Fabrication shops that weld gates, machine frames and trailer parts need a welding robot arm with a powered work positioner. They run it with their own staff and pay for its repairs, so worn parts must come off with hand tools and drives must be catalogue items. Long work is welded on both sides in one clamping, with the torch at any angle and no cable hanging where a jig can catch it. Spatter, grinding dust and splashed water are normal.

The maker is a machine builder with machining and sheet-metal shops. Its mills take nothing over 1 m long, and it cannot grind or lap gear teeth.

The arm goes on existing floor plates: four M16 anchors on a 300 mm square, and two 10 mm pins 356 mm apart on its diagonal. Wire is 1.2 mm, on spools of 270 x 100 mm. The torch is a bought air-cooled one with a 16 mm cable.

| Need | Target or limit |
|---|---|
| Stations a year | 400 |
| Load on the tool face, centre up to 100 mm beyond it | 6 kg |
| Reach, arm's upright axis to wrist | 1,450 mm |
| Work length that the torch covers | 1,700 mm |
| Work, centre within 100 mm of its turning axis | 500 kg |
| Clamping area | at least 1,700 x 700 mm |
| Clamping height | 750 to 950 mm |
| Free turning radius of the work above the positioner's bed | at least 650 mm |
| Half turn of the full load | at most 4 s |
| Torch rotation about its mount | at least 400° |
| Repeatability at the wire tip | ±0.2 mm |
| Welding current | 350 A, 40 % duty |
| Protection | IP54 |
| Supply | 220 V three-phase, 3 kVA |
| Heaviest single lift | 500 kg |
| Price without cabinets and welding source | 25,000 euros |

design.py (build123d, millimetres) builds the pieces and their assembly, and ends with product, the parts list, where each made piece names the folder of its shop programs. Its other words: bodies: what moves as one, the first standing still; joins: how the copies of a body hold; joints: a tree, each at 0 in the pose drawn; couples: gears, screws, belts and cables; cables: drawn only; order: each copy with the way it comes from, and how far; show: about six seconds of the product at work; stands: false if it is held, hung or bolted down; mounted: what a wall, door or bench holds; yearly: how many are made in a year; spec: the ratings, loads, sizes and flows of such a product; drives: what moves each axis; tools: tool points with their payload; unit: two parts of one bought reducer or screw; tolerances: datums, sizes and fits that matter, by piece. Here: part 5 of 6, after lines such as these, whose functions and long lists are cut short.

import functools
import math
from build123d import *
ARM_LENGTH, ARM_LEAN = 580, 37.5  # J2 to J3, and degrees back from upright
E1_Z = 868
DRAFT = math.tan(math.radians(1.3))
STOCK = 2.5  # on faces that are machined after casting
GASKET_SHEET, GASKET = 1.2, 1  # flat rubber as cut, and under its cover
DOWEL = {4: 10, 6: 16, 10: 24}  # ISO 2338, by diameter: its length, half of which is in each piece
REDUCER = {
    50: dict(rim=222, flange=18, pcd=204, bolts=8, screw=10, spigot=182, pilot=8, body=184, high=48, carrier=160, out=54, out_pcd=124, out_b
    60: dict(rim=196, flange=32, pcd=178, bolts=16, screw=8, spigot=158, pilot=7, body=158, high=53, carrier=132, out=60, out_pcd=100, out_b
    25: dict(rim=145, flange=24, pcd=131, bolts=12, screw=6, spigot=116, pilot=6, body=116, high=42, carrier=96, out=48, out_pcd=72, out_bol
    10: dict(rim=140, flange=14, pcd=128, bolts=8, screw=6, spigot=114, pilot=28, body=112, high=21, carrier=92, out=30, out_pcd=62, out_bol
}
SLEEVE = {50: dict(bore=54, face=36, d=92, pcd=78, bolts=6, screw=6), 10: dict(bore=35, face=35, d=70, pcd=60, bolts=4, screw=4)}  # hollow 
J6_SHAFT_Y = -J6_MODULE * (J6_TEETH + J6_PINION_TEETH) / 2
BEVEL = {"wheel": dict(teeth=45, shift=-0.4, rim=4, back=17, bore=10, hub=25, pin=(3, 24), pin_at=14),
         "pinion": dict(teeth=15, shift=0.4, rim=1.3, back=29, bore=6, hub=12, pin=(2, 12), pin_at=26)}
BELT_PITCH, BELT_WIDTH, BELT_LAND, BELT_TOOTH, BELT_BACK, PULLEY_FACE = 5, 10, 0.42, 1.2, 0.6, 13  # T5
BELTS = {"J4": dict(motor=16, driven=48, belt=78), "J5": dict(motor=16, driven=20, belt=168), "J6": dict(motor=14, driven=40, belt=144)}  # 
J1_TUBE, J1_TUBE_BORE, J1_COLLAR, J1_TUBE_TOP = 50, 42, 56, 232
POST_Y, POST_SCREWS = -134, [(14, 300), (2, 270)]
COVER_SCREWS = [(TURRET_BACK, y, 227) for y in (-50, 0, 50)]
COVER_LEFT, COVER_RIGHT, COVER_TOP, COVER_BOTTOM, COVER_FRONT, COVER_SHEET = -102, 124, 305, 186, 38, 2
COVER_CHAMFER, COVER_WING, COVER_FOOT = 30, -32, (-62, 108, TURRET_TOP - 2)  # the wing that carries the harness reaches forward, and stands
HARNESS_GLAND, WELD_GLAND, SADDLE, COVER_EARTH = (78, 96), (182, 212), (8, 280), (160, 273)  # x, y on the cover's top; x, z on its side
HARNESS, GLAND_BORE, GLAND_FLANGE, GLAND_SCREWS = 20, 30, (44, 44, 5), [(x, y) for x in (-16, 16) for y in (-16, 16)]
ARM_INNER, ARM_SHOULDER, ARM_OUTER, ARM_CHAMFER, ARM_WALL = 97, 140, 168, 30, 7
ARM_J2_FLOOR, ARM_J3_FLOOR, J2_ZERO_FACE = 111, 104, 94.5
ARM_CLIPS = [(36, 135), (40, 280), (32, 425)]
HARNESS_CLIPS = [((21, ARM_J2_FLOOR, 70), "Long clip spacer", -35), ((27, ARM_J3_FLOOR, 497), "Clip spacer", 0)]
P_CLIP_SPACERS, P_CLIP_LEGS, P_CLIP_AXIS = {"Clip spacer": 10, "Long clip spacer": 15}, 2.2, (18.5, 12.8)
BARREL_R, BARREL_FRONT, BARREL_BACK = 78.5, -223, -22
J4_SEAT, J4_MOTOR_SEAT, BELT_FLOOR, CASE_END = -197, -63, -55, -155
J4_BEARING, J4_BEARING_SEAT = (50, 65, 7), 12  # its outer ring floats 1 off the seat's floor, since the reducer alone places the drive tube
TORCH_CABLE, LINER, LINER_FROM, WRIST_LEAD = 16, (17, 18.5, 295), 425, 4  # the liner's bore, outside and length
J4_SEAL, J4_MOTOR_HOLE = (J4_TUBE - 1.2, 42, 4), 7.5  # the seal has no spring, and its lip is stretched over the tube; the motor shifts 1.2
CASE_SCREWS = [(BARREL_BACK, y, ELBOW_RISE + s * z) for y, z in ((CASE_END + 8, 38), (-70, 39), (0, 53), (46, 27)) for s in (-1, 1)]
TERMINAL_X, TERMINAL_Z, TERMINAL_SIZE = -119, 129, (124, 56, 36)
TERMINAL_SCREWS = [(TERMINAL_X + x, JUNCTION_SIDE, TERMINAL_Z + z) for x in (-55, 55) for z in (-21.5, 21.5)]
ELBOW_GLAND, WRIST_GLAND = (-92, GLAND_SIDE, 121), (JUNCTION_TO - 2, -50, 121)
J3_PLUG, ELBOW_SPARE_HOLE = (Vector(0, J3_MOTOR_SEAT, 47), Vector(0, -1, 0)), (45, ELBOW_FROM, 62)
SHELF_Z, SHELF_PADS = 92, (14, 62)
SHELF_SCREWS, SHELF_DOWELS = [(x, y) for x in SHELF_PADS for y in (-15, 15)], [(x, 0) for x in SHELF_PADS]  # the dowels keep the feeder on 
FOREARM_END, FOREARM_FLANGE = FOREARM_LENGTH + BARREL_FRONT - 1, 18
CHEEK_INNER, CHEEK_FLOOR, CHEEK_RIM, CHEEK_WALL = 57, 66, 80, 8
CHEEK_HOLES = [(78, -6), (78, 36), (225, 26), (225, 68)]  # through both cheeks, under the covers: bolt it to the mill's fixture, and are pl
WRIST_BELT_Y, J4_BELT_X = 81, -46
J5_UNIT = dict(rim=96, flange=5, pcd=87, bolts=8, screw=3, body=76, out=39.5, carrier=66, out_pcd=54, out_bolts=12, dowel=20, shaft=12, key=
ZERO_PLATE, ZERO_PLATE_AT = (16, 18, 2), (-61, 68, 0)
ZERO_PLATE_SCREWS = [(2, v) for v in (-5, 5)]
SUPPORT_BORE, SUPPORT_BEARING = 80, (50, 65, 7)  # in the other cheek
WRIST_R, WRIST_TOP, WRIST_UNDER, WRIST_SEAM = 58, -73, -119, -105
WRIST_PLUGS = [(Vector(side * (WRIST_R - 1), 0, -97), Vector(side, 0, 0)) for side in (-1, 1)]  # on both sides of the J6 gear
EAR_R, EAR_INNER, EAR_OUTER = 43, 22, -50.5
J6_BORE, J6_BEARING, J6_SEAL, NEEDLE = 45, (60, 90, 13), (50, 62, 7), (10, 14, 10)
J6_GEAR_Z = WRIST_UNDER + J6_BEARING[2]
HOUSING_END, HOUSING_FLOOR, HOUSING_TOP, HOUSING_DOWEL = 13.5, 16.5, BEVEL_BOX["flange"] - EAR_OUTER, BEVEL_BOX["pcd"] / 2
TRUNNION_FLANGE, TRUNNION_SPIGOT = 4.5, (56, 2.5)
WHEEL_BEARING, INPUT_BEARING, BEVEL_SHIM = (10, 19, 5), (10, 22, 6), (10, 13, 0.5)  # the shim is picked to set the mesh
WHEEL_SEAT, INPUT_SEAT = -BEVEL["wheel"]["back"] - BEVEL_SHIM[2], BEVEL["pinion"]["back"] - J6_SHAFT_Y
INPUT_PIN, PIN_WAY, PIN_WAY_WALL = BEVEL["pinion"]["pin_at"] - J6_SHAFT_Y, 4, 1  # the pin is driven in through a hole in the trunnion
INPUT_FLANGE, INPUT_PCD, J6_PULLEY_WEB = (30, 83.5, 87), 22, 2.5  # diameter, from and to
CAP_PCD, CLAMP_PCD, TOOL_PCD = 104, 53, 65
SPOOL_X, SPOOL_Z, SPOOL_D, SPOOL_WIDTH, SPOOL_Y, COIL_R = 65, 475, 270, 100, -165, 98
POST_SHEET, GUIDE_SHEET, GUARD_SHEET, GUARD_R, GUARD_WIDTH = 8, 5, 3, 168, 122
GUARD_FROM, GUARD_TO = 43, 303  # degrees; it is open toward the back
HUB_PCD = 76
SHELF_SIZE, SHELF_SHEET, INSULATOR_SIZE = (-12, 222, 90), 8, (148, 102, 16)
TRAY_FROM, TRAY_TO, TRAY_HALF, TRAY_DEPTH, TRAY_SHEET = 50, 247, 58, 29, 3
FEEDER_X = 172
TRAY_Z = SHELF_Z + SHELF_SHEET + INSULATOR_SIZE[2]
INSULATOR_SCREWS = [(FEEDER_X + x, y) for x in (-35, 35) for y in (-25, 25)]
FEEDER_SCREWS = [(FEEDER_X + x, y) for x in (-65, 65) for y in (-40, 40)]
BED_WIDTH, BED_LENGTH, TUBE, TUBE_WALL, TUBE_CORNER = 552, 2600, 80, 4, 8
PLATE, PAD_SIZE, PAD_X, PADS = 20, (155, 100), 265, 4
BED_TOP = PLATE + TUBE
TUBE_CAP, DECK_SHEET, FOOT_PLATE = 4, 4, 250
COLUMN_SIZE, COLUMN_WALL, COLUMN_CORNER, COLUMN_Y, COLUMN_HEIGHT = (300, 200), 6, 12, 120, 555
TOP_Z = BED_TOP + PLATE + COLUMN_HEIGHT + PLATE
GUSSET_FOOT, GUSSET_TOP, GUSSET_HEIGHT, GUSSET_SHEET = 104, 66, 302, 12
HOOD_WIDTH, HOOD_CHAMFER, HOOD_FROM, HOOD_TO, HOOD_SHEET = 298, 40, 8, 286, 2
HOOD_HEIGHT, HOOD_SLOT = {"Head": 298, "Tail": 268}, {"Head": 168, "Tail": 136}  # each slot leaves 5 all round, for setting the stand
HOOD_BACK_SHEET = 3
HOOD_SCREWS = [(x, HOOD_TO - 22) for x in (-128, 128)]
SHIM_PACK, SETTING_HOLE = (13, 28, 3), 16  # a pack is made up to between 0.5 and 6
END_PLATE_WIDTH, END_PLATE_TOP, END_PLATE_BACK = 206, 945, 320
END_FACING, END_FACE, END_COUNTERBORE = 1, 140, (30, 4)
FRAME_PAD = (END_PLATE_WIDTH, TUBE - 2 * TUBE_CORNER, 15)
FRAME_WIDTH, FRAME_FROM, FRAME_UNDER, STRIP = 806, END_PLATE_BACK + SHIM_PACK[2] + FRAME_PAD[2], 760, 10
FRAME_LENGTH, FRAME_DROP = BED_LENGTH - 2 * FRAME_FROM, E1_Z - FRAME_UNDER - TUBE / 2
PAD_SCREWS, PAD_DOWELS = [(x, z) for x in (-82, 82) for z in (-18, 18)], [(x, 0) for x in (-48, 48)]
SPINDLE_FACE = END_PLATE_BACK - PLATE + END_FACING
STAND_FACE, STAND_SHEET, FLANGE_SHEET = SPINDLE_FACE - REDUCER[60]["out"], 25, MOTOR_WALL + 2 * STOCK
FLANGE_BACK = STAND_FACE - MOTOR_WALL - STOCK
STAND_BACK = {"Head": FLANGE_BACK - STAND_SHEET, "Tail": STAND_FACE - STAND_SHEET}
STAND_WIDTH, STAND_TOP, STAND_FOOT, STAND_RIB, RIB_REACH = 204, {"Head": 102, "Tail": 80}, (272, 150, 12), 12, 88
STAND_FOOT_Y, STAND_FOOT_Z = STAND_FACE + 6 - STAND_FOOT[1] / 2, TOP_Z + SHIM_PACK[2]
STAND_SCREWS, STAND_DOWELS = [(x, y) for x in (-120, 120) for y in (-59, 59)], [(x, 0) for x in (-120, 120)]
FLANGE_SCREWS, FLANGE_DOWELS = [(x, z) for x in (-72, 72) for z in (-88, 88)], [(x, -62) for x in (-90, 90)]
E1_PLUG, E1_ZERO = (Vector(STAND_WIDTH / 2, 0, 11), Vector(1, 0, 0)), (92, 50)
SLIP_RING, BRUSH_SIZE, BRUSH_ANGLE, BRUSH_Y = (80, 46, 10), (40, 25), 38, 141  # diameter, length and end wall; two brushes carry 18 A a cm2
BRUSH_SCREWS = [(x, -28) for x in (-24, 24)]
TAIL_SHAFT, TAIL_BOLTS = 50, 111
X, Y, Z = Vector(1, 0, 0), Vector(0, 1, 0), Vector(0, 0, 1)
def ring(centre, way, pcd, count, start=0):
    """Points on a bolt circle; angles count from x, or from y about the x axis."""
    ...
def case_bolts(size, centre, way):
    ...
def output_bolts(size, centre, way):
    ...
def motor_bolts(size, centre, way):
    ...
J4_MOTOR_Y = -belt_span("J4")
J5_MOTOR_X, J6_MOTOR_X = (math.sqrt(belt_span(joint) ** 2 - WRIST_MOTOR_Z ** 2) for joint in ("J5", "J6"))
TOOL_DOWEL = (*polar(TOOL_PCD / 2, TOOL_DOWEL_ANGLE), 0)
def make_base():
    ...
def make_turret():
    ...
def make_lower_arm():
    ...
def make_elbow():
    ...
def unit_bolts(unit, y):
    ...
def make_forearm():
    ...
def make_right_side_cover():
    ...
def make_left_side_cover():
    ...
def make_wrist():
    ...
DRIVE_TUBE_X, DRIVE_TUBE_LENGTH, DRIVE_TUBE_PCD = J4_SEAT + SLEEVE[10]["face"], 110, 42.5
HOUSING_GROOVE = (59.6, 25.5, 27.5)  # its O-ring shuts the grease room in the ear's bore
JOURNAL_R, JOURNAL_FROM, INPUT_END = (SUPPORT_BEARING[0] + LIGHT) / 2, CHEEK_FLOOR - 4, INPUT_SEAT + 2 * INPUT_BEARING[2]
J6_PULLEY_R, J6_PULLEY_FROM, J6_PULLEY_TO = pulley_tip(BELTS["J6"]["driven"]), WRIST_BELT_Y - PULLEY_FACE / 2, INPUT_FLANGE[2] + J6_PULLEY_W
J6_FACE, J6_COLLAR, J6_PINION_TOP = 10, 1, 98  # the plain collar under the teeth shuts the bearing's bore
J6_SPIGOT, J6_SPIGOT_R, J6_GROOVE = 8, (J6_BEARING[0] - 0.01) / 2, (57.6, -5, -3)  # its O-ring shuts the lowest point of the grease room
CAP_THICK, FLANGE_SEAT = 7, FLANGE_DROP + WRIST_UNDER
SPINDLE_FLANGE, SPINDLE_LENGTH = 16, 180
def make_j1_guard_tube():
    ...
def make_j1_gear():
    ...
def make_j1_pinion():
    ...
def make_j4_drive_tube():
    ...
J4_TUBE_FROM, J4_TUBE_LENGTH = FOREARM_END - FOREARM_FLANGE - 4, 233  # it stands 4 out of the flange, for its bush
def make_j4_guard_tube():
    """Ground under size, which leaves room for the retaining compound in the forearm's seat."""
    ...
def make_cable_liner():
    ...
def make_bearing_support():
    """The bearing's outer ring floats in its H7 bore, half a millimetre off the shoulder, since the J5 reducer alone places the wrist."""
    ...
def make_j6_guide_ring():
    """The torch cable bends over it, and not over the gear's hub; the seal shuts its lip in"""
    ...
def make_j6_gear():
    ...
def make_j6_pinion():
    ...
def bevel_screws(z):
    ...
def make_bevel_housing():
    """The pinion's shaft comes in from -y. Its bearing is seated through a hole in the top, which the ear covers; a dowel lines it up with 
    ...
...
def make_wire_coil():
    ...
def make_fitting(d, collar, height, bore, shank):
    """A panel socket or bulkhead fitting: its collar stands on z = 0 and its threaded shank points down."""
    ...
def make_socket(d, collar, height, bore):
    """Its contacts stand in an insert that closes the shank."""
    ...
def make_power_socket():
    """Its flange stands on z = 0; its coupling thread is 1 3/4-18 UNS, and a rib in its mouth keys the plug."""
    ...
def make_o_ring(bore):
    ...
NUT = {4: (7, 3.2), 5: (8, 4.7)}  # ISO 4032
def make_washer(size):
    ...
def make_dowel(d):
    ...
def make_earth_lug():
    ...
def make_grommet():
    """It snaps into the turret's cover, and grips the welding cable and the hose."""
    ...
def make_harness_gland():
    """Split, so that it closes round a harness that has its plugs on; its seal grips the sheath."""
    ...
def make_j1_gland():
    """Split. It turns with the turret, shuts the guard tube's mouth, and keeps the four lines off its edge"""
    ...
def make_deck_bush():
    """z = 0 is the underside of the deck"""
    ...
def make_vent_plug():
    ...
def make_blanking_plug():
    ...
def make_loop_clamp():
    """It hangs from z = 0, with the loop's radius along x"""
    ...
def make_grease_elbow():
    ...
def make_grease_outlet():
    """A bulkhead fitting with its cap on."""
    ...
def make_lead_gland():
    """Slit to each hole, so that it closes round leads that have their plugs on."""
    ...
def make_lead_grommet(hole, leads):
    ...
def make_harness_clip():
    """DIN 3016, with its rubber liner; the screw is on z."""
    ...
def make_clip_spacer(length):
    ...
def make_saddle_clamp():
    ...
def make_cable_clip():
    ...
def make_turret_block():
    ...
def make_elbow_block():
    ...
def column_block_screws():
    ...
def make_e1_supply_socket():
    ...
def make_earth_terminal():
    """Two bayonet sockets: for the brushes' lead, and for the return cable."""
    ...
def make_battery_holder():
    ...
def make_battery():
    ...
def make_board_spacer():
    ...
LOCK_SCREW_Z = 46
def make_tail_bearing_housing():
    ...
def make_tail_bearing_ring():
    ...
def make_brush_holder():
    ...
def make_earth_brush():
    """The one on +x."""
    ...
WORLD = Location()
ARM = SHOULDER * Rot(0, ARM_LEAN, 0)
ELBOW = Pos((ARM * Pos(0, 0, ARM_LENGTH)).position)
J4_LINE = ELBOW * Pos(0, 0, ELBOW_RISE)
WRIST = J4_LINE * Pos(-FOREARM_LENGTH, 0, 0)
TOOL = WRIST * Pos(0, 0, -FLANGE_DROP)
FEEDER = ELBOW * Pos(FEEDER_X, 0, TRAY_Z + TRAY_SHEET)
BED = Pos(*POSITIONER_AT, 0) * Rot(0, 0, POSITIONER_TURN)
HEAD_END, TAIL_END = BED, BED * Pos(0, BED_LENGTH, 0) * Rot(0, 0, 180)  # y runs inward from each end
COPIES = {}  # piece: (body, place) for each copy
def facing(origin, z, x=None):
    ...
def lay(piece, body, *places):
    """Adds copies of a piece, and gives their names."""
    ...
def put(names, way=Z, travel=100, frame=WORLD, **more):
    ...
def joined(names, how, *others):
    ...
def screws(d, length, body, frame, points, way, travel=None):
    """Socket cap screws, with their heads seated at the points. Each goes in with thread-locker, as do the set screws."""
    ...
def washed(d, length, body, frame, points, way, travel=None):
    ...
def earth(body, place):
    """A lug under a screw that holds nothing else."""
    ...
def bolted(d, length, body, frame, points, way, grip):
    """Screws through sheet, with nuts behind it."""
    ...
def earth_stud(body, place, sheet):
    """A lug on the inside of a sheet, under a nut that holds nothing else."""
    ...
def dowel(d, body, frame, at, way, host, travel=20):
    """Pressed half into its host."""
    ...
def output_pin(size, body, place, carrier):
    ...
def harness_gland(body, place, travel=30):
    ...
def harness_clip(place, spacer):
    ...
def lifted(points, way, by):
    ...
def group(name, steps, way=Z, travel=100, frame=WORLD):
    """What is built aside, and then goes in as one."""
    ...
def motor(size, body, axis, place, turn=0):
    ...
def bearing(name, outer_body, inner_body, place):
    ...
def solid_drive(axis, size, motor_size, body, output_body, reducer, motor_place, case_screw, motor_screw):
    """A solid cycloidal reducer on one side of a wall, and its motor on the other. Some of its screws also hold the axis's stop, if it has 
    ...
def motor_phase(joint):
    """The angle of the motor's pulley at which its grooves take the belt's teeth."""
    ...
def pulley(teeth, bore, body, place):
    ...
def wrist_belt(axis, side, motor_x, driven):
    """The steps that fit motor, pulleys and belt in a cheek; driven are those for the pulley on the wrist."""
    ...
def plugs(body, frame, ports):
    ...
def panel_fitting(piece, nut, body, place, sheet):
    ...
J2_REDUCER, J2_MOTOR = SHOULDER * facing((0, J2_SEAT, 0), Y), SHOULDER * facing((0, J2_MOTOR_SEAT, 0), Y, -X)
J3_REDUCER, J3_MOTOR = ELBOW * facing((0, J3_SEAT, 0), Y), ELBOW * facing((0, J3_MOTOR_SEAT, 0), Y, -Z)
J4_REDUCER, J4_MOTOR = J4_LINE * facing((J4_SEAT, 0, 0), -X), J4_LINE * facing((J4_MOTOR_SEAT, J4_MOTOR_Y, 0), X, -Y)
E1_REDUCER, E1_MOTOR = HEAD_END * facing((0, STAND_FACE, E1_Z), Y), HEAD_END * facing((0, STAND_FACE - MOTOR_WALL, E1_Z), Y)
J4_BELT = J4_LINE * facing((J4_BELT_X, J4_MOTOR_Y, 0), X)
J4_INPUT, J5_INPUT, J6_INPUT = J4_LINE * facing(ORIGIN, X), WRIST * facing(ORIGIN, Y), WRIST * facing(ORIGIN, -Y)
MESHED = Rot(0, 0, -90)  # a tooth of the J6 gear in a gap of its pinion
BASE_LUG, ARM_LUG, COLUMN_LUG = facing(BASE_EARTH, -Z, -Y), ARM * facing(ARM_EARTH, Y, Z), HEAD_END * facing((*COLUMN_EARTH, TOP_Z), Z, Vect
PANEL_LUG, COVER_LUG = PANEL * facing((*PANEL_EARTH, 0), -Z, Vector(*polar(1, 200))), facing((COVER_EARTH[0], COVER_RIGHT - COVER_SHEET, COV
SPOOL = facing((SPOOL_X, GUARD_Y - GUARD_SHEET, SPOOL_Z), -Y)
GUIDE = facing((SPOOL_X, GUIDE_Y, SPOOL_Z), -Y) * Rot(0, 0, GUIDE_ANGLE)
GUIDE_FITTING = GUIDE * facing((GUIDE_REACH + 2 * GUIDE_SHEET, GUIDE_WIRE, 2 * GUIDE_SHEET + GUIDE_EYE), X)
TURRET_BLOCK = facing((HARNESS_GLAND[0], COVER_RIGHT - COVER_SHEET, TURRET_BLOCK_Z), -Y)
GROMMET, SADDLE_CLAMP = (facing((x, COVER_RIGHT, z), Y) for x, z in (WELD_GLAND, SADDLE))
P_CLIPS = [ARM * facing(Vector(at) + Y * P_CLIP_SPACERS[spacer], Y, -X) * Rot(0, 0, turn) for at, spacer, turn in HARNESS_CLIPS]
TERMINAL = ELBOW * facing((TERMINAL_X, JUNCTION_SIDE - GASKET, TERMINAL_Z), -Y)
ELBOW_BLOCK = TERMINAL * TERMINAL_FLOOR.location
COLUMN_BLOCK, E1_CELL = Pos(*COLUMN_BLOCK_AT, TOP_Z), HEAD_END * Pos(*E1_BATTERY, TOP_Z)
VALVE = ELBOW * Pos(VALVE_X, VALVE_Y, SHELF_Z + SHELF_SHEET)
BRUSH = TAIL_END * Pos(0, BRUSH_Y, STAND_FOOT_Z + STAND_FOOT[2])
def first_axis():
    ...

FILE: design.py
def shoulder_and_elbow():
    gland, elbow_gland = Pos(*HARNESS_GLAND, COVER_TOP), ELBOW * facing(ELBOW_GLAND, Y)
    gland_screws = [(x, y, GLAND_FLANGE[2]) for x, y in GLAND_SCREWS]
    cover = [put(lay("Turret cover", "turret", WORLD)),
             harness_gland("turret", gland), *bolted(4, 12, "turret", gland, gland_screws, Z, GLAND_FLANGE[2] + COVER_SHEET),
             put(lay("Saddle clamp", "turret", SADDLE_CLAMP), Y, 20), *bolted(4, 8, "turret", SADDLE_CLAMP, lifted(SADDLE_HOLES, Z, 2), Z, 2 + COVER_SHEET),
             *earth_stud("turret", COVER_LUG, COVER_SHEET),
             put(lay("Turret block", "turret", TURRET_BLOCK), -Y, 30), screws(4, 10, "turret", TURRET_BLOCK, lifted(TURRET_BLOCK_HOLES, -Z, COVER_SHEET), -Z),
             put(joined(lay("Grommet", "turret", GROMMET), "snap", "Turret cover-1"), Y, 20)]
    tube = J4_INPUT * Pos(0, 0, DRIVE_TUBE_X)
    j4_reducer = [put(lay("Reducer 10 case", "elbow", J4_REDUCER) + lay("Reducer 10 carrier", "forearm", J4_REDUCER) + lay("Reducer 10 sleeve", "J4 input", J4_INPUT * facing((0, 0, J4_SEAT), -Z))),
                  output_pin(10, "forearm", J4_REDUCER, "Reducer 10 carrier-1"), put(lay("J4 drive tube", "J4 input", tube), X, 30),
                  screws(4, 12, "J4 input", tube, ring((0, 0, 6), Z, SLEEVE[10]["pcd"], SLEEVE[10]["bolts"]), Z, 120)]
    j4_motor = [put(motor(60, "elbow", "J4", J4_MOTOR, motor_phase("J4") + 180)), *pulley(BELTS["J4"]["motor"], 14, "J4 rotor", J4_BELT * Rot(0, 0, motor_phase("J4")))]
    rear = bearing("J4 bearing", "elbow", "J4 input", tube * Pos(0, 0, 96))
    ways = [*(("Lead grommet", (x, TERMINAL_SIZE[1] / 2 - DRAFT * TOP_LEVEL, TOP_LEVEL), Y + Z * DRAFT) for x in TOP_LEADS),
            ("Twin grommet", (TERMINAL_SIZE[0] / 2 - DRAFT * BACK_HOLE_AT[1], *BACK_HOLE_AT), X + Z * DRAFT)]
    box = [put(lay("Terminal box", "elbow", TERMINAL)), put(lay("Elbow block", "elbow", ELBOW_BLOCK), Y, 40), screws(4, 10, "elbow", ELBOW_BLOCK, lifted(ELBOW_BLOCK_HOLES, -Z, TERMINAL_WALL), -Z),
           *(put(joined(lay(piece, "elbow", TERMINAL * facing(at, way)), "snap", "Terminal box-1"), way, 10, TERMINAL) for piece, at, way in ways)]
    lid = J4_LINE * facing((BARREL_BACK + GASKET, 0, 0), X)
    case = [put(lay("Belt case cover", "elbow", lid)), put(joined(lay("J4 seal", "elbow", lid * facing((0, 0, CASE_SHEET), -Z)), "press", "Belt case cover-1"), X, 20)]
    elbow = [put(lay("Elbow", "elbow", ELBOW)),
             *solid_drive("J3", 25, 80, "elbow", "lower arm", J3_REDUCER, J3_MOTOR, 35, 20),
             *group("J4 reducer", j4_reducer, -X, 200),
             screws(6, 25, "elbow", J4_REDUCER, case_bolts(10, (0, 0, REDUCER[10]["flange"]), Z), Z),
             put(rear, X, 60),
             put(lay("J4 pulley", "J4 input", J4_INPUT * Pos(0, 0, J4_BELT_X)), X, 50),
             screws(4, 20, "J4 input", J4_INPUT, ring((0, 0, J4_BELT_X + PULLEY_FACE / 2), Z, DRIVE_TUBE_PCD, 4), Z),
             *group("J4 motor", j4_motor, -X, 200),
             *washed(5, 16, "elbow", J4_LINE, motor_bolts(60, (BELT_FLOOR, J4_MOTOR_Y, 0), X), X, 60),
             {"put": lay("J4 belt", "elbow", J4_BELT), "in_place": "wound"},  # an endless belt, slid onto the large pulley while the motor is slack
             put(lay("Case gasket", "elbow", lid * Pos(0, 0, -GASKET)), X, 130), *group("belt cover", case, X, 130),
             screws(4, 12, "elbow", ELBOW, lifted(CASE_SCREWS, X, GASKET + CASE_SHEET), X),
             harness_gland("elbow", elbow_gland), screws(4, 12, "elbow", elbow_gland, gland_screws, Z),
             put(joined(lay("Lead gland", "elbow", ELBOW * facing(WRIST_GLAND, X)), "press", "Elbow-1"), X, 160), *plugs("elbow", ELBOW, [J3_PLUG]),
             put(lay("Terminal gasket", "elbow", TERMINAL * Pos(0, 0, -GASKET)), -Y, 20), *group("terminal box", box, -Y, 90),
             screws(4, 35, "elbow", ELBOW, lifted(TERMINAL_SCREWS, -Y, GASKET + TERMINAL_SIZE[2] - 8), -Y)]
    return [*group("turret cover", cover, X, 220), screws(6, 12, "turret", WORLD, lifted(COVER_SCREWS, X, COVER_SHEET), X),
            screws(6, 12, "turret", WORLD, lifted([COVER_FOOT], Z, COVER_SHEET), Z, 90),
            *solid_drive("J2", 60, 130, "turret", "lower arm", J2_REDUCER, J2_MOTOR, 45, 20),
            put(lay("Lower arm", "lower arm", ARM), Y, 100),
            screws(12, 35, "lower arm", ARM, output_bolts(60, (0, ARM_J2_FLOOR, 0), Y), Y, 100), *earth("lower arm", ARM_LUG),
            *group("elbow", elbow, -Y, 60),
            screws(8, 40, "lower arm", ARM, output_bolts(25, (0, ARM_J3_FLOOR, ARM_LENGTH), Y), Y, 100),
            *(step for clip, (at, spacer, turn) in zip(P_CLIPS, HARNESS_CLIPS) for step in harness_clip(clip, spacer)),
            put(lay("Cable clip", "lower arm", *(ARM * facing((x, ARM_OUTER, z), Y) for x, z in ARM_CLIPS)), Y, 30),
            screws(6, 12, "lower arm", ARM, [(x, ARM_OUTER + 6, z) for x, z in ARM_CLIPS], Y)]


def bevel_stage(shaft):
    """From the J5 axis to the J6 pinion. shaft is the place of the pinion's axis, level with the wrist centre."""
    lower = bearing("Wheel bearing", "wrist", "J6 pinion", shaft * Pos(0, 0, WHEEL_SEAT - WHEEL_BEARING[2]))
    joined(lower[:1], "press", "Bevel housing-1"), joined(lower[1:], "glue", "J6 pinion-1")  # retaining compound
    housing = [put(lay("Bevel housing", "wrist", J6_INPUT)), put(lay("O-ring 59", "wrist", J6_INPUT * Pos(0, 0, sum(HOUSING_GROOVE[1:]) / 2)), Y, 20), put(lower, Z, 70)]
    pair = [bearing("Input bearing", "wrist", "J6 input", J6_INPUT * Pos(0, 0, INPUT_SEAT + k * INPUT_BEARING[2])) for k in (1, 0)]
    for outer, inner in pair:
        joined([outer], "press", "Trunnion-1"), joined([inner], "press", "J6 input shaft-1")
    trunnion = [put(lay("Trunnion", "wrist", J6_INPUT)), *(put(rings, Y, 40) for rings in pair), put(lay("J6 input shaft", "J6 input", J6_INPUT), -Y, 40),
                put(lay("Bevel pinion", "J6 input", WRIST * facing((0, J6_SHAFT_Y, 0), -Y, -Z)), Y, 30),
                put(joined(lay("Spring pin 2", "J6 input", J6_INPUT * facing((0, 0, INPUT_PIN), Y)), "press", "Bevel pinion-1", "J6 input shaft-1"), Z, 50)]
    return [dowel(4, "wrist", J6_INPUT, (HOUSING_DOWEL, 0, HOUSING_TOP - DOWEL[4] / 2), Z, "Wrist-1", 50), *group("bevel housing", housing, -Y, 90),
            put(lay("Bevel shim", "J6 pinion", shaft * Pos(0, 0, WHEEL_SEAT)), -Y, 60),
            put(lay("Bevel wheel", "J6 pinion", WRIST * facing((0, J6_SHAFT_Y, 0), -Z, Y)), -Y, 80),
            put(lay("J6 pinion", "J6 pinion", shaft * Pos(0, 0, J6_GEAR_Z + J6_COLLAR)), -Z, 140),
            put(joined(lay("Spring pin 3", "J6 pinion", shaft * facing((0, 0, -BEVEL["wheel"]["pin_at"]), X)), "press", "Bevel wheel-1", "J6 pinion-1"), -Y, 60),
            *group("trunnion", trunnion, -Y, 60), screws(3, 16, "wrist", J6_INPUT, bevel_screws(HOUSING_TOP + TRUNNION_FLANGE), Z, 50)]


def forearm_and_wrist():
    forearm = [put(lay("Forearm", "forearm", WRIST)),
               put(joined(lay("J4 guard tube", "forearm", WRIST * facing((J4_TUBE_FROM, 0, 0), X)), "glue", "Forearm-1"), X, 40),  # retaining compound
               *(put(joined(lay("Cheek plug", "forearm", *(WRIST * facing((x, side * (CHEEK_FLOOR + STOCK), z), Y * side) for x, z in CHEEK_HOLES)), "press", "Forearm-1"), Y * side, 30) for side in (-1, 1))]
    shaft = WRIST * Pos(0, J6_SHAFT_Y, 0) * MESHED
    wrist = [put(lay("Wrist", "wrist", WRIST)),
             put(lay("J6 guide ring", "wrist", WRIST * Pos(0, 0, J6_GEAR_Z + 15 + J6_SEAL[2])), -Z, 60),
             put(joined(lay("J6 seal", "wrist", WRIST * facing((0, 0, J6_GEAR_Z + 15 + J6_SEAL[2]), -Z)), "press", "Wrist-1"), -Z, 50),
             put(joined(lay("Needle bearing", "wrist", shaft * Pos(0, 0, J6_GEAR_Z + 15)), "press", "Wrist-1"), -Z, 50), *plugs("wrist", WRIST, WRIST_PLUGS)]
    cheek = bearing("Cheek bearing", "forearm", "wrist", J6_INPUT * Pos(0, 0, JOURNAL_FROM))
    joined(cheek[1:], "press", "Trunnion-1")
    gear = WRIST * Pos(0, 0, J6_GEAR_Z) * MESHED
    sealed = [put(lay("J6 gear", "tool", gear)), put(lay("O-ring 57", "tool", gear * Pos(0, 0, sum(J6_GROOVE[1:]) / 2)), -Z, 10)]
    spindle = [put(lay("Tool flange", "tool", TOOL * MESHED)),
               put(joined(lay("Dowel 4", "tool", TOOL * MESHED * Pos(TOOL_DOWEL) * Pos(0, 0, -4)), "press", "Tool flange-1"), -Z, 20),
               put(lay("Bearing cap", "wrist", WRIST * Pos(0, 0, WRIST_UNDER - CAP_THICK)), Z, 30),
               put(lay("Cap gasket", "wrist", WRIST * Pos(0, 0, WRIST_UNDER - GASKET)), Z, 30),
               put(bearing("J6 bearing", "wrist", "tool", WRIST * Pos(0, 0, WRIST_UNDER)), Z, 30),
               *group("J6 gear", sealed, Z, 30),
               screws(3, 20, "tool", TOOL * MESHED, ring((0, 0, 12), Z, CLAMP_PCD, 6, 30), -Z, 50)]
    nozzle, mark = TOOL * facing(NECK_END, NECK_WAY, Y), WRIST * facing(ZERO_PLATE_AT, -X)
    return [*group("forearm", forearm, -X, 260),
            *washed(8, 30, "forearm", WRIST, output_bolts(10, (FOREARM_END - FOREARM_FLANGE, 0, 0), X), -X, 120),  # the washers keep the heads from sinking into the aluminium
            *(put(joined(lay("Tube bush", "forearm", WRIST * facing(X * x - way * BUSH_SKIRT, way, Y * way.X)), "press", "J4 guard tube-1"), way, 20)
              for x, way in ((J4_TUBE_FROM, -X), (J4_TUBE_FROM + J4_TUBE_LENGTH, X))),
            *group("wrist", wrist, -X, 140), dowel(4, "wrist", WRIST, (J5_UNIT["dowel"], J5_UNIT["out"], 0), Y, "Wrist-1", 60),
            put(lay("J5 reducer housing", "forearm", J5_INPUT) + lay("J5 reducer output", "wrist", J5_INPUT) + lay("J5 wave generator", "J5 input", J5_INPUT), Y, 70),
            screws(3, 12, "forearm", WRIST, unit_bolts(J5_UNIT, CHEEK_FLOOR + J5_UNIT["flange"]), Y),
            screws(3, 20, "wrist", WRIST, ring((0, EAR_INNER + 2, 0), Y, J5_UNIT["out_pcd"], J5_UNIT["out_bolts"]), -Y, 130),
            *bevel_stage(shaft),
            put(cheek, -Y, 50), put(lay("Bearing support", "forearm", J6_INPUT * Pos(0, 0, CHEEK_FLOOR)), -Y, 50),
            screws(3, 12, "forearm", WRIST, unit_bolts(J5_UNIT, -CHEEK_FLOOR - J5_UNIT["flange"]), -Y),
            *group("spindle", spindle, -Z, 70),
            screws(4, 12, "wrist", WRIST, ring((0, 0, WRIST_UNDER - 3), Z, CAP_PCD, 6), -Z),
            put(lay("Zero plate", "forearm", mark), -X, 10), screws(3, 6, "forearm", mark, [(u, v, ZERO_PLATE[2]) for u, v in ZERO_PLATE_SCREWS], Z),
            *wrist_belt("J5", 1, J5_MOTOR_X, pulley(BELTS["J5"]["driven"], J5_UNIT["shaft"], "J5 input", J5_INPUT * Pos(0, 0, WRIST_BELT_Y))),
            *wrist_belt("J6", -1, J6_MOTOR_X, [put(lay("J6 pulley", "J6 input", J6_INPUT), -Y, 30), screws(3, 6, "J6 input", J6_INPUT, ring((0, 0, J6_PULLEY_TO), Z, INPUT_PCD, 4), Z)]),
            put(lay("Collision sensor", "tool", TOOL * MESHED), -Z, 40),
            screws(4, 50, "tool", TOOL * MESHED, ring((0, 0, SENSOR_SCREW), Z, TOOL_PCD, 6), -Z, 130),
            put(lay("Torch neck", "tool", TOOL) + lay("Torch nut", "tool", TOOL) + lay("Torch clamp", "tool", TOOL) + lay("Gas nozzle", "tool", nozzle) + lay("Contact tip", "tool", nozzle), -Z, 40)]

def wire_feed():
    top = SHELF_Z + SHELF_SHEET
    shelf = [put(lay("Feeder shelf", "elbow", ELBOW * Pos(0, 0, SHELF_Z))),
             put(lay("Insulator", "elbow", ELBOW * Pos(FEEDER_X, 0, top)), Z, 20), screws(6, 20, "elbow", ELBOW, [(x, y, SHELF_Z) for x, y in INSULATOR_SCREWS], -Z),
             put(lay("Gas valve", "elbow", VALVE) + lay("Valve coil", "elbow", VALVE), Z, 20), screws(4, 16, "elbow", ELBOW, [(x, y, SHELF_Z) for x, y in VALVE_SCREWS], -Z)]
    rolls = [name for k, x in enumerate(ROLLS) for name in lay("Feed roll", f"feed roll {k + 1}", FEEDER * facing((x, 0, ROLL_Z), -Y))]
    holder = [put(lay("Spool post", "turret", facing((SPOOL_X, POST_Y, SPOOL_Z), -Y))),
              put(lay("Guide arm", "turret", GUIDE), -Y, 30),
              *panel_fitting("Conduit fitting", "Fitting nut", "turret", GUIDE_FITTING, GUIDE_SHEET),
              put(lay("Guard back", "turret", SPOOL * Pos(0, 0, -GUARD_SHEET)), -Y, 130),
              put(joined(lay("Guard band", "turret", SPOOL * Rot(0, 0, GUARD_FROM)), "glue", "Guard back-1"), -Y, 30),  # solvent cement
              put(lay("Hub spindle", "turret", SPOOL) + lay("Spool hub", "spool", SPOOL), -Y, 140),
              *washed(6, 25, "turret", SPOOL, ring((0, 0, GUARD_Y - GUARD_SHEET - POST_Y), Z, HUB_PCD, 4, 45), -Z)]
    return [*group("shelf", shelf, X, 150), *(dowel(6, "elbow", ELBOW, (x, y, SHELF_Z), Z, "Elbow-1") for x, y in SHELF_DOWELS),
            screws(8, 20, "elbow", ELBOW, [(x, y, top) for x, y in SHELF_SCREWS], Z, 220),
            put(joined(lay("Cable liner", "forearm", WRIST * facing(X * LINER_FROM, X)), "press", "Tube bush-1", "Tube bush-2"), X, LINER[2]),
            put(lay("Feeder tray", "elbow", ELBOW * facing((TRAY_FROM, 0, TRAY_Z + TRAY_SHEET), -Z)), Z, 60),
            put(lay("Feeder body", "elbow", FEEDER) + rolls, Z, 60),
            screws(6, 20, "elbow", ELBOW, [(x, y, TRAY_Z + TRAY_SHEET + 5) for x, y in FEEDER_SCREWS], Z, 180),
            *group("spool holder", holder, -Y, 200), screws(10, 20, "turret", WORLD, [(x, GUIDE_Y, z) for x, z in POST_SCREWS], -Y),
            put(lay("Spool", "spool", SPOOL * Pos(0, 0, SPOOL_START)) + lay("Wire coil", "spool", SPOOL * Pos(0, 0, SPOOL_START)), -Y, 140),
            put(lay("Spool nut", "spool", SPOOL * Pos(0, 0, SPOOL_END - 14)), -Y, 40)]


def welded(piece, body, place, way, *others, travel=60, frame=BED):
    """One piece, welded to the others."""
    return put(joined(lay(piece, body, place), "weld", *others), way, travel, frame)


def bed():
    level, pitch = PLATE + TUBE / 2, (BED_LENGTH - PAD_SIZE[1]) / (PADS - 1)
    rails = [BED * Pos(side * RAIL_X, BED_LENGTH / 2, level) * Rot(0, 0, 90) for side in (-1, 1)]
    members = ["End member-1", "End member-2", "Cross member-1", "Cross member-2"]
    steps = [put(lay("Bed rail", "frame", rails[0])),
             *(welded("End member", "frame", end * Pos(0, TUBE / 2 + TUBE_CAP, level), X, "Bed rail-1") for end in (HEAD_END, TAIL_END)),
             *(welded("Cross member", "frame", BED * Pos(0, PAD_SIZE[1] / 2 + k * pitch, level), X, "Bed rail-1") for k in (1, 2)),
             welded("Bed rail", "frame", rails[1], X, *members)]
    for side, rail in ((-1, "Bed rail-1"), (1, "Bed rail-2")):
        steps += [welded("Tube cap", "frame", BED * facing((side * RAIL_X, y, level), way), way, rail) for y, way in ((TUBE_CAP, -Y), (BED_LENGTH - TUBE_CAP, Y))]
        steps += [welded("Anchor pad", "frame", BED * Pos(side * PAD_X, PAD_SIZE[1] / 2 + k * pitch, 0) * Rot(0, 0, 90 - 90 * side), -Z, rail) for k in range(PADS)]
    steps.append(welded("Deck", "frame", BED * Pos(0, BED_LENGTH / 2, BED_TOP), Z, "Bed rail-1", "Bed rail-2"))
    for k, end in enumerate((HEAD_END, TAIL_END), 1):
        foot, outer, inner, low = f"Foot plate-{k}", f"Outer column half-{k}", f"Inner column half-{k}", BED_TOP + PLATE
        steps += [welded("Foot plate", "frame", end * Pos(0, FOOT_PLATE / 2, BED_TOP), Z, "Bed rail-1", "Bed rail-2"),
                  welded("Outer column half", "frame", end * facing((0, COLUMN_Y - COLUMN_SIZE[1] / 2, low), Y, Z), Z, foot),
                  welded("Inner column half", "frame", end * facing((0, COLUMN_Y + COLUMN_SIZE[1] / 2, low), -Y, Z), Z, foot, outer),
                  *(welded("Gusset", "frame", end * facing((side * COLUMN_SIZE[0] / 2, COLUMN_Y - 12 + side * GUSSET_SHEET / 2, low), Y * -side, X * side), Z, foot, outer) for side in (-1, 1)),
                  welded("Top plate", "frame", end * Pos(0, 0, TOP_Z - PLATE), Z, outer, inner)]
    return steps


def shim_packs(body, frame, points):
    return put(lay("Shim pack", body, *(frame * Pos(x, y, 0) for x, y in points)), Z, 20, frame)


def stand(k, end, name):
    foot, low, piece = f"Stand foot-{k}", STAND_FOOT_Z + STAND_FOOT[2], f"{name} stand"
    return [put(lay("Stand foot", "frame", end * Pos(0, STAND_FOOT_Y, STAND_FOOT_Z))),
            welded(piece, "frame", end * facing((0, STAND_BACK[name], E1_Z), Y, -X), Z, foot),
            *(welded("Stand rib", "frame", end * facing((x + STAND_RIB / 2, STAND_BACK[name], low), -X, -Y), Z, foot, f"{piece}-1") for x in (-92, 92))]


def work_frame():
    level, side_x, ends = FRAME_UNDER + TUBE / 2, (FRAME_WIDTH - TUBE) / 2, (HEAD_END, TAIL_END)
    def along(side, z):
        return BED * Pos(side * side_x, BED_LENGTH / 2, z) * Rot(0, 0, 90)
    steps = [put(lay("Frame side", "work frame", along(-1, level))),
             *(welded("Frame end", "work frame", end * Pos(0, FRAME_FROM + TUBE / 2, level), X, "Frame side-1") for end in ends),
             welded("Frame side", "work frame", along(1, level), X, "Frame end-1", "Frame end-2")]
    for k, side in enumerate((-1, 1), 1):
        steps += [welded("Tube cap", "work frame", BED * facing((side * side_x, y, level), way), way, f"Frame side-{k}") for y, way in ((FRAME_FROM + TUBE_CAP, -Y), (BED_LENGTH - FRAME_FROM - TUBE_CAP, Y))]
        steps.append(welded("Long strip", "work frame", along(side, FRAME_UNDER + TUBE), Z, f"Frame side-{k}"))
    for k, end in enumerate(ends, 1):
        steps += [welded("Short strip", "work frame", end * Pos(0, FRAME_FROM + TUBE / 2, FRAME_UNDER + TUBE), Z, f"Frame end-{k}"),
                  welded("Frame pad", "work frame", end * facing((0, FRAME_FROM, level), -Y), -Y, f"Frame end-{k}", frame=end)]
    # On a setting bench the two end plates are held square and in line, while the gaps to the pads are shimmed, the screws tightened and the dowel holes reamed.
    for k, end in enumerate(ends, 1):
        pad, gap = end * facing((0, FRAME_FROM - FRAME_PAD[2], level), -Y), SHIM_PACK[2]
        steps += [shim_packs("work frame", pad, PAD_SCREWS), put(lay("Frame end plate", "work frame", pad * Pos(0, FRAME_DROP, gap)), Z, 30, pad),
                  *washed(12, 35, "work frame", pad, [(x, y, gap + PLATE - END_COUNTERBORE[1]) for x, y in PAD_SCREWS], Z),
                  *(dowel(10, "work frame", pad, (x, y, gap / 2), Z, f"Frame pad-{k}", 40) for x, y in PAD_DOWELS)]
    return steps


def hood(name, end):
    def upright(y):
        return end * facing((0, y, TOP_Z), -Y)
    back = [put(lay(f"{name} hood back", "frame", upright(HOOD_TO))),
            *(welded("Weld nut", "frame", end * Pos(x, y, TOP_Z + HOOD_BACK_SHEET), Z, f"{name} hood back-1", travel=HOOD_HEIGHT[name]) for x, y in HOOD_SCREWS)]
    joined([f"{name} hood back-1"], "weld", f"{name} hood shell-1")
    steps = [put(lay(f"{name} hood shell", "frame", upright(HOOD_TO - HOOD_BACK_SHEET))),
             welded(f"{name} hood front", "frame", upright(HOOD_FROM + HOOD_SHEET), -Y, f"{name} hood shell-1", frame=end),
             *group(f"{name} hood back", back, Y, 60, end)]
    return [*group(f"{name} hood", steps, Z, 320), screws(6, 30, "frame", end, [(x, y, TOP_Z - PLATE) for x, y in HOOD_SCREWS], -Z)]


def positioner():
    def seat_of(end):
        return end * Pos(0, STAND_FOOT_Y, TOP_Z)
    def fix_stand(end):
        return washed(12, 35, "frame", seat_of(end), [(x, y, SHIM_PACK[2] + STAND_FOOT[2]) for x, y in STAND_SCREWS], Z, 300)
    def pin_stands():  # last of all: the head stand is shimmed until the spindle's end runs over the tail's column, and the tail stand until its bearing slides on
        return [dowel(10, "frame", seat_of(end), (x, y, SHIM_PACK[2] / 2), Z, f"Top plate-{k}", 30) for k, end in enumerate((HEAD_END, TAIL_END), 1) for x, y in STAND_DOWELS]
    def frame_screws(end):
        return screws(12, 35, "work frame", end, frame_bolts((0, END_PLATE_BACK, E1_Z), Y), Y)
    def block(piece, end):
        return [put(lay(piece, "frame", end * COLUMN_BLOCK), Z, 30), screws(4, 30, "frame", end * COLUMN_BLOCK, column_block_screws(), Z)]
    tail, spindle = TAIL_END * facing((0, STAND_BACK["Tail"], E1_Z), -Y), TAIL_END * facing((0, SPINDLE_FACE, E1_Z), Y, -X)
    flange = HEAD_END * facing((0, FLANGE_BACK, E1_Z), Y, -X)
    def tail_stand():
        return [*stand(2, TAIL_END, "Tail"),
                put(lay("Tail bearing housing", "frame", tail) + lay("Tail bearing ring", "work frame", tail), Z, 130, tail),
                screws(12, 40, "frame", tail, ring((0, 0, 18), Z, TAIL_BOLTS * math.sqrt(2), 4, 45), Z),
                put(lay("Brush holder", "frame", BRUSH) + lay("Earth brush", "frame", BRUSH, BRUSH * Rot(0, 0, 180)), -Y, 80, TAIL_END),
                screws(6, 16, "frame", BRUSH, [(x, y, 6) for x, y in BRUSH_SCREWS], Z, 160)]
    steps = [*group("bed", bed(), Z, 100), *earth("frame", COLUMN_LUG), *block("E1 supply socket", HEAD_END),
             put(lay("Battery holder", "frame", E1_CELL) + lay("Battery", "frame", E1_CELL), Z, 30), screws(3, 8, "frame", E1_CELL, [(x, y, 3) for x, y in BATTERY_HOLES], Z),
             shim_packs("frame", seat_of(HEAD_END), STAND_SCREWS), *group("head stand", stand(1, HEAD_END, "Head")), *fix_stand(HEAD_END),
             *(dowel(10, "frame", flange, (x, y, 0), Z, "Head stand-1") for x, y in FLANGE_DOWELS),
             put(lay("E1 flange", "frame", flange), Z, 40, flange), screws(12, 50, "frame", flange, [(x, y, FLANGE_SHEET) for x, y in FLANGE_SCREWS], Z),
             *solid_drive("E1", 60, 130, "frame", "work frame", E1_REDUCER, E1_MOTOR, 45, 20), *plugs("frame", E1_MOTOR * Rot(0, 0, 180), [E1_PLUG]),
             *group("work frame", work_frame(), Y, 60, BED), frame_screws(HEAD_END),
             put(lay("Tail spindle", "work frame", spindle), -Y, 40, TAIL_END), frame_screws(TAIL_END),
             shim_packs("frame", seat_of(TAIL_END), STAND_SCREWS), *group("tail stand", tail_stand(), -Y, 260, TAIL_END), *fix_stand(TAIL_END), *pin_stands(), *block("Earth terminal", TAIL_END),
             put(lay("Lock screw", "work frame", tail * facing((0, TAIL_SHAFT / 2 - 0.01 + 8, LOCK_SCREW_Z), Y)), Z, 30),
             put(lay("Slip ring", "work frame", spindle * Pos(0, 0, -SPINDLE_LENGTH)), -Y, 60, TAIL_END), screws(12, 25, "work frame", spindle, [(0, 0, -SPINDLE_LENGTH - SLIP_RING[2])], -Z)]
    return steps + hood("Head", HEAD_END) + hood("Tail", TAIL_END)


ORDER = [*first_axis(), *shoulder_and_elbow(), *forearm_and_wrist(), *wire_feed(), *positioner()]


def placed(piece, shape):
    return [place * shape for body, place in COPIES[piece]]


if __name__ == "__main__":
    assembly = Compound(children=[
        *placed("Reducer 50 case", make_reducer_case(50)),  # Reducer 50 case
        *placed("Reducer 50 carrier", make_reducer_carrier(50)),  # Reducer 50 carrier
        *placed("Reducer 50 sleeve", make_reducer_sleeve(50)),  # Reducer 50 sleeve
        *placed("Dowel 6", make_dowel(6)),  # Dowel 6
        *placed("J1 gear", make_j1_gear()),  # J1 gear
        *placed("Turret", make_turret()),  # Turret
        *placed("J1 seal", make_shaft_seal(J1_TUBE, 72, 8)),  # J1 seal
        *placed("O-ring 182", make_o_ring(182)),  # O-ring 182
        *placed("Servo 130 stator", make_motor_stator(130)),  # Servo 130 stator
        *placed("Servo 130 brake", make_motor_brake(130)),  # Servo 130 brake
        *placed("Servo 130 encoder", make_motor_encoder(130)),  # Servo 130 encoder
        *placed("Servo 130 rotor", make_motor_rotor(130)),  # Servo 130 rotor
        *placed("J1 pinion", make_j1_pinion()),  # J1 pinion
        *placed("End washer", make_end_washer()),  # End washer
        *placed("Connector plate", make_connector_plate()),  # Connector plate
        *placed("Power socket", make_power_socket()),  # Power socket
        *placed("Socket nut", make_nut(SOCKET_THREAD, 34, 5)),  # Socket nut
        *placed("Signal socket", make_socket(SOCKET_THREAD, 36, 14, 20)),  # Signal socket
        *placed("Welding socket", make_socket(SOCKET_THREAD, 38, 12, 13)),  # Welding socket
        *placed("Brake socket", make_socket(BRAKE_THREAD, 27, 20, 17)),  # Brake socket
        *placed("Brake socket nut", make_nut(BRAKE_THREAD, 24, 5)),  # Brake socket nut
        *placed("Gas inlet", make_fitting(GAS_THREAD, 18, 14, 6, 14)),  # Gas inlet
        *placed("Grease outlet", make_grease_outlet()),  # Grease outlet
        *placed("Nut M5", make_nut(5, *NUT[5])),  # Nut M5
        *placed("Fitting nut", make_nut(GAS_THREAD, 17, 5)),  # Fitting nut
        *placed("Battery lid", make_battery_lid()),  # Battery lid
        *placed("Vent plug", make_vent_plug()),  # Vent plug
        *placed("Board spacer", make_board_spacer()),  # Board spacer
        *placed("Battery board", make_battery_board()),  # Battery board
        *placed("Battery holder", make_battery_holder()),  # Battery holder
        *placed("Battery", make_battery()),  # Battery
        *placed("Base", make_base()),  # Base
        *placed("Earth lug", make_earth_lug()),  # Earth lug
        *placed("J1 guard tube", make_j1_guard_tube()),  # J1 guard tube
        *placed("O-ring 47", make_o_ring(47)),  # O-ring 47
        *placed("Deck plug", make_blanking_plug()),  # Deck plug
        *placed("Cheek plug", make_blanking_plug()),  # Cheek plug
        *placed("Deck bush", make_deck_bush()),  # Deck bush
        *placed("Stop block", make_stop_block()),  # Stop block
        *placed("Buffer", make_buffer()),  # Buffer
        *placed("Panel gasket", make_panel_gasket()),  # Panel gasket
        *placed("Lid gasket", make_lid_gasket()),  # Lid gasket
        *placed("Grease plug", make_set_screw(6, 6)),  # Grease plug
        *placed("Grease elbow", make_grease_elbow()),  # Grease elbow
        *placed("J1 gland", make_j1_gland()),  # J1 gland
        *placed("Loop clamp", make_loop_clamp()),  # Loop clamp
        *placed("Bottom gasket", make_bottom_gasket()),  # Bottom gasket
        *placed("Bottom cover", make_bottom_cover()),  # Bottom cover
        *placed("O-ring 110", make_o_ring(110)),  # O-ring 110
        *placed("Turret cover", make_turret_cover()),  # Turret cover
        *placed("Harness gland", make_harness_gland()),  # Harness gland
        *placed("Nut M4", make_nut(4, *NUT[4])),  # Nut M4
        *placed("Saddle clamp", make_saddle_clamp()),  # Saddle clamp
        *placed("Turret block", make_turret_block()),  # Turret block
        *placed("Grommet", make_grommet()),  # Grommet
        *placed("Reducer 10 case", make_reducer_case(10)),  # Reducer 10 case
        *placed("Reducer 10 carrier", make_reducer_carrier(10)),  # Reducer 10 carrier
        *placed("Reducer 10 sleeve", make_reducer_sleeve(10)),  # Reducer 10 sleeve
        *placed("J4 drive tube", make_j4_drive_tube()),  # J4 drive tube
        *placed("Servo 60 stator", make_motor_stator(60)),  # Servo 60 stator
        *placed("Servo 60 brake", make_motor_brake(60)),  # Servo 60 brake
        *placed("Servo 60 encoder", make_motor_encoder(60)),  # Servo 60 encoder
        *placed("Servo 60 rotor", make_motor_rotor(60)),  # Servo 60 rotor
        *placed("Pulley 16T bore 14", make_pulley(16, 14)),  # Pulley 16T bore 14
        *placed("Set screw", make_set_screw(3, 5)),  # Set screw
        *placed("J4 bearing outer ring", make_bearing_ring(J4_BEARING, True)),  # J4 bearing outer ring
        *placed("J4 bearing inner ring", make_bearing_ring(J4_BEARING, False)),  # J4 bearing inner ring
        *placed("Terminal box", make_terminal_box()),  # Terminal box
        *placed("Elbow block", make_elbow_block()),  # Elbow block
        *placed("Lead grommet", make_lead_grommet(TOP_HOLE, [0])),  # Lead grommet
        *placed("Twin grommet", make_lead_grommet(BACK_HOLE, BACK_LEADS)),  # Twin grommet
        *placed("Elbow", make_elbow()),  # Elbow
        *placed("Reducer 25 case", make_reducer_case(25)),  # Reducer 25 case
        *placed("Reducer 25 carrier", make_reducer_carrier(25)),  # Reducer 25 carrier
        *placed("Reducer 25 input gear", make_input_gear(25, 80)),  # Reducer 25 input gear
        *placed("J3 stop", make_j3_stop()),  # J3 stop
        *placed("J3 buffer", make_j3_buffer()),  # J3 buffer
        *placed("O-ring 116", make_o_ring(116)),  # O-ring 116
        *placed("O-ring 70", make_o_ring(70)),  # O-ring 70
        *placed("Servo 80 stator", make_motor_stator(80)),  # Servo 80 stator
        *placed("Servo 80 brake", make_motor_brake(80)),  # Servo 80 brake
        *placed("Servo 80 encoder", make_motor_encoder(80)),  # Servo 80 encoder
        *placed("Servo 80 rotor", make_motor_rotor(80)),  # Servo 80 rotor
        *placed("Sealing cap 32", make_sealing_cap(32)),  # Sealing cap 32
        *placed("J4 pulley", make_j4_pulley()),  # J4 pulley
        *placed("Washer M5", make_washer(5)),  # Washer M5
        *placed("J4 belt", make_belt("J4")),  # J4 belt
        *placed("Belt case cover", make_belt_case_cover()),  # Belt case cover
        *placed("J4 seal", make_shaft_seal(*J4_SEAL)),  # J4 seal
        *placed("Case gasket", make_case_gasket()),  # Case gasket
        *placed("Lead gland", make_lead_gland()),  # Lead gland
        *placed("Terminal gasket", make_terminal_gasket()),  # Terminal gasket
        *placed("Reducer 60 case", make_reducer_case(60)),  # Reducer 60 case
        *placed("Reducer 60 carrier", make_reducer_carrier(60)),  # Reducer 60 carrier
        *placed("Reducer 60 input gear", make_input_gear(60, 130)),  # Reducer 60 input gear
        *placed("J2 stop", make_j2_stop()),  # J2 stop
        *placed("J2 buffer", make_j2_buffer()),  # J2 buffer
        *placed("O-ring 158", make_o_ring(158)),  # O-ring 158
        *placed("Sealing cap 38", make_sealing_cap(38)),  # Sealing cap 38
        *placed("Lower arm", make_lower_arm()),  # Lower arm
        *placed("Long clip spacer", make_clip_spacer(P_CLIP_SPACERS["Long clip spacer"])),  # Long clip spacer
        *placed("Clip spacer", make_clip_spacer(P_CLIP_SPACERS["Clip spacer"])),  # Clip spacer
        *placed("Harness clip", make_harness_clip()),  # Harness clip
        *placed("Cable clip", make_cable_clip()),  # Cable clip
        *placed("Forearm", make_forearm()),  # Forearm
        *placed("J4 guard tube", make_j4_guard_tube()),  # J4 guard tube
        *placed("Washer M8", make_washer(8)),  # Washer M8
        *placed("Wrist", make_wrist()),  # Wrist
        *placed("J6 guide ring", make_j6_guide_ring()),  # J6 guide ring
        *placed("J6 seal", make_shaft_seal(*J6_SEAL)),  # J6 seal
        *placed("Needle bearing", make_needle_bearing()),  # Needle bearing
        *placed("Cheek bearing outer ring", make_bearing_ring(SUPPORT_BEARING, True)),  # Cheek bearing outer ring
        *placed("Cheek bearing inner ring", make_bearing_ring(SUPPORT_BEARING, False)),  # Cheek bearing inner ring
        *placed("Bearing support", make_bearing_support()),  # Bearing support
        *placed("Tool flange", make_tool_flange()),  # Tool flange
        *placed("Dowel 4", make_dowel(4)),  # Dowel 4
        *placed("Bearing cap", make_bearing_cap()),  # Bearing cap
        *placed("Cap gasket", make_cap_gasket()),  # Cap gasket
        *placed("J6 bearing outer ring", make_bearing_ring(J6_BEARING, True)),  # J6 bearing outer ring
        *placed("J6 bearing inner ring", make_bearing_ring(J6_BEARING, False)),  # J6 bearing inner ring
        *placed("J6 gear", make_j6_gear()),  # J6 gear
        *placed("O-ring 57", make_o_ring(57)),  # O-ring 57
        *placed("Tube bush", make_tube_bush()),  # Tube bush
        *placed("Cable liner", make_cable_liner()),  # Cable liner
        *placed("J5 reducer housing", make_j5_reducer_housing()),  # J5 reducer housing
        *placed("J5 reducer output", make_j5_reducer_output()),  # J5 reducer output
        *placed("J5 wave generator", make_j5_wave_generator()),  # J5 wave generator
        *placed("Bevel housing", make_bevel_housing()),  # Bevel housing
        *placed("O-ring 59", make_o_ring(59)),  # O-ring 59
        *placed("Wheel bearing outer ring", make_small_bearing_ring(WHEEL_BEARING, True)),  # Wheel bearing outer ring
        *placed("Wheel bearing inner ring", make_small_bearing_ring(WHEEL_BEARING, False)),  # Wheel bearing inner ring
        *placed("Bevel shim", make_shim(*BEVEL_SHIM)),  # Bevel shim
        *placed("Bevel wheel", make_bevel("wheel")),  # Bevel wheel
        *placed("Spring pin 3", make_spring_pin(*BEVEL["wheel"]["pin"])),  # Spring pin 3
        *placed("Trunnion", make_trunnion()),  # Trunnion
        *placed("Input bearing outer ring", make_small_bearing_ring(INPUT_BEARING, True)),  # Input bearing outer ring
        *placed("Input bearing inner ring", make_small_bearing_ring(INPUT_BEARING, False)),  # Input bearing inner ring
        *placed("J6 input shaft", make_j6_input_shaft()),  # J6 input shaft
        *placed("Bevel pinion", make_bevel("pinion")),  # Bevel pinion
        *placed("Spring pin 2", make_spring_pin(*BEVEL["pinion"]["pin"])),  # Spring pin 2
        *placed("J6 pinion", make_j6_pinion()),  # J6 pinion
        *placed("Zero plate", make_zero_plate()),  # Zero plate
        *placed("Servo 40 stator", make_motor_stator(40)),  # Servo 40 stator
        *placed("Servo 40 brake", make_motor_brake(40)),  # Servo 40 brake
        *placed("Servo 40 encoder", make_motor_encoder(40)),  # Servo 40 encoder
        *placed("Servo 40 rotor", make_motor_rotor(40)),  # Servo 40 rotor
        *placed("Motor plate", make_motor_plate()),  # Motor plate
        *placed("Pulley 16T bore 8", make_pulley(16, 8)),  # Pulley 16T bore 8
        *placed("Pulley 20T bore 12", make_pulley(20, 12)),  # Pulley 20T bore 12
        *placed("J5 belt", make_belt("J5")),  # J5 belt
        *placed("Side gasket", make_side_gasket()),  # Side gasket
        *placed("Right side cover", make_right_side_cover()),  # Right side cover
        *placed("Pulley 14T bore 8", make_pulley(14, 8)),  # Pulley 14T bore 8
        *placed("J6 pulley", make_j6_pulley()),  # J6 pulley
        *placed("J6 belt", make_belt("J6")),  # J6 belt
        *placed("Left side cover", make_left_side_cover()),  # Left side cover
        *placed("Collision sensor", make_collision_sensor()),  # Collision sensor
        *placed("Torch neck", make_torch_neck()),  # Torch neck
        *placed("Torch nut", make_torch_nut()),  # Torch nut
        *placed("Torch clamp", make_torch_clamp()),  # Torch clamp
        *placed("Gas nozzle", make_gas_nozzle()),  # Gas nozzle
        *placed("Contact tip", make_contact_tip()),  # Contact tip
        *placed("Feeder shelf", make_feeder_shelf()),  # Feeder shelf
        *placed("Insulator", make_insulator()),  # Insulator
        *placed("Gas valve", make_gas_valve()),  # Gas valve
        *placed("Valve coil", make_valve_coil()),  # Valve coil
        *placed("Feed roll", make_feed_roll()),  # Feed roll
        *placed("Spool post", make_spool_post()),  # Spool post
        *placed("Guide arm", make_guide_arm()),  # Guide arm
        *placed("Conduit fitting", make_fitting(GAS_THREAD, 26, 28, 4, 14)),  # Conduit fitting
        *placed("Guard back", make_guard_back()),  # Guard back
        *placed("Guard band", make_guard_band()),  # Guard band
        *placed("Hub spindle", make_hub_spindle()),  # Hub spindle
        *placed("Spool hub", make_spool_hub()),  # Spool hub
        *placed("Washer M6", make_washer(6)),  # Washer M6
        *placed("Feeder tray", make_feeder_tray()),  # Feeder tray
        *placed("Feeder body", make_feeder_body()),  # Feeder body
        *placed("Spool", make_spool()),  # Spool
        *placed("Wire coil", make_wire_coil()),  # Wire coil
        *placed("Spool nut", make_spool_nut()),  # Spool nut

        *placed("Bed rail", make_bed_rail()),  # Bed rail
        *placed("End member", make_end_member()),  # End member
        *placed("Cross member", make_cross_member()),  # Cross member
        *placed("Tube cap", make_tube_cap()),  # Tube cap
        *placed("Anchor pad", make_anchor_pad()),  # Anchor pad
        *placed("Deck", make_deck()),  # Deck
        *placed("Foot plate", make_foot_plate()),  # Foot plate
        *placed("Outer column half", make_outer_column_half()),  # Outer column half
        *placed("Inner column half", make_inner_column_half()),  # Inner column half
        *placed("Gusset", make_gusset()),  # Gusset
        *placed("Top plate", make_top_plate()),  # Top plate
        *placed("E1 supply socket", make_e1_supply_socket()),  # E1 supply socket
        *placed("Earth terminal", make_earth_terminal()),  # Earth terminal
        *placed("Stand foot", make_stand_foot()),  # Stand foot
        *placed("Head stand", make_head_stand()),  # Head stand
        *placed("E1 flange", make_e1_flange()),  # E1 flange
        *placed("Shim pack", make_shim(*SHIM_PACK)),  # Shim pack
        *placed("Stand rib", make_stand_rib()),  # Stand rib
        *placed("Washer M12", make_washer(12)),  # Washer M12
        *placed("Dowel 10", make_dowel(10)),  # Dowel 10
        *placed("Frame side", make_frame_side()),  # Frame side
        *placed("Frame end", make_frame_end()),  # Frame end
        *placed("Long strip", make_long_strip()),  # Long strip
        *placed("Short strip", make_short_strip()),  # Short strip
        *placed("Frame pad", make_frame_pad()),  # Frame pad
        *placed("Frame end plate", make_frame_end_plate()),  # Frame end plate
        *placed("Tail spindle", make_tail_spindle()),  # Tail spindle
        *placed("Tail stand", make_tail_stand()),  # Tail stand
        *placed("Tail bearing housing", make_tail_bearing_housing()),  # Tail bearing housing
        *placed("Tail bearing ring", make_tail_bearing_ring()),  # Tail bearing ring
        *placed("Brush holder", make_brush_holder()),  # Brush holder
        *placed("Earth brush", make_earth_brush()),  # Earth brush
        *placed("Lock screw", make_set_screw(8, 8)),  # Lock screw
        *placed("Slip ring", make_slip_ring()),  # Slip ring
        *placed("Head hood back", make_head_hood_back()),  # Head hood back
        *placed("Weld nut", make_nut(6, 11, 5)),  # Weld nut
        *placed("Head hood shell", make_head_hood_shell()),  # Head hood shell
        *placed("Head hood front", make_head_hood_front()),  # Head hood front
        *placed("Tail hood back", make_tail_hood_back()),  # Tail hood back
        *placed("Tail hood shell", make_tail_hood_shell()),  # Tail hood shell
        *placed("Tail hood front", make_tail_hood_front()),  # Tail hood front
        *placed("Screw M3x6", make_screw(3, 6)),  # Screw M3x6
        *placed("Screw M3x8", make_screw(3, 8)),  # Screw M3x8
        *placed("Screw M3x12", make_screw(3, 12)),  # Screw M3x12
        *placed("Screw M3x16", make_screw(3, 16)),  # Screw M3x16
        *placed("Screw M3x20", make_screw(3, 20)),  # Screw M3x20
        *placed("Screw M4x8", make_screw(4, 8)),  # Screw M4x8
        *placed("Screw M4x10", make_screw(4, 10)),  # Screw M4x10
        *placed("Screw M4x12", make_screw(4, 12)),  # Screw M4x12
        *placed("Screw M4x16", make_screw(4, 16)),  # Screw M4x16
        *placed("Screw M4x20", make_screw(4, 20)),  # Screw M4x20
        *placed("Screw M4x30", make_screw(4, 30)),  # Screw M4x30
        *placed("Screw M4x35", make_screw(4, 35)),  # Screw M4x35
        *placed("Screw M4x50", make_screw(4, 50)),  # Screw M4x50
        *placed("Screw M5x8", make_screw(5, 8)),  # Screw M5x8
        *placed("Screw M5x12", make_screw(5, 12)),  # Screw M5x12
        *placed("Screw M5x16", make_screw(5, 16)),  # Screw M5x16
        *placed("Screw M6x12", make_screw(6, 12)),  # Screw M6x12
        *placed("Screw M6x16", make_screw(6, 16)),  # Screw M6x16
        *placed("Screw M6x20", make_screw(6, 20)),  # Screw M6x20
        *placed("Screw M6x25", make_screw(6, 25)),  # Screw M6x25
        *placed("Screw M6x30", make_screw(6, 30)),  # Screw M6x30
        *placed("Screw M6x35", make_screw(6, 35)),  # Screw M6x35
        *placed("Screw M6x60", make_screw(6, 60)),  # Screw M6x60
        *placed("Screw M6x70", make_screw(6, 70)),  # Screw M6x70
        *placed("Screw M8x20", make_screw(8, 20)),  # Screw M8x20
        *placed("Screw M8x30", make_screw(8, 30)),  # Screw M8x30
        *placed("Screw M8x40", make_screw(8, 40)),  # Screw M8x40
        *placed("Screw M8x45", make_screw(8, 45)),  # Screw M8x45
        *placed("Screw M8x60", make_screw(8, 60)),  # Screw M8x60
        *placed("Screw M10x20", make_screw(10, 20)),  # Screw M10x20
        *placed("Screw M10x30", make_screw(10, 30)),  # Screw M10x30
        *placed("Screw M10x35", make_screw(10, 35)),  # Screw M10x35
        *placed("Screw M12x25", make_screw(12, 25)),  # Screw M12x25
        *placed("Screw M12x35", make_screw(12, 35)),  # Screw M12x35
        *placed("Screw M12x40", make_screw(12, 40)),  # Screw M12x40
        *placed("Screw M12x50", make_screw(12, 50)),  # Screw M12x50
    ])
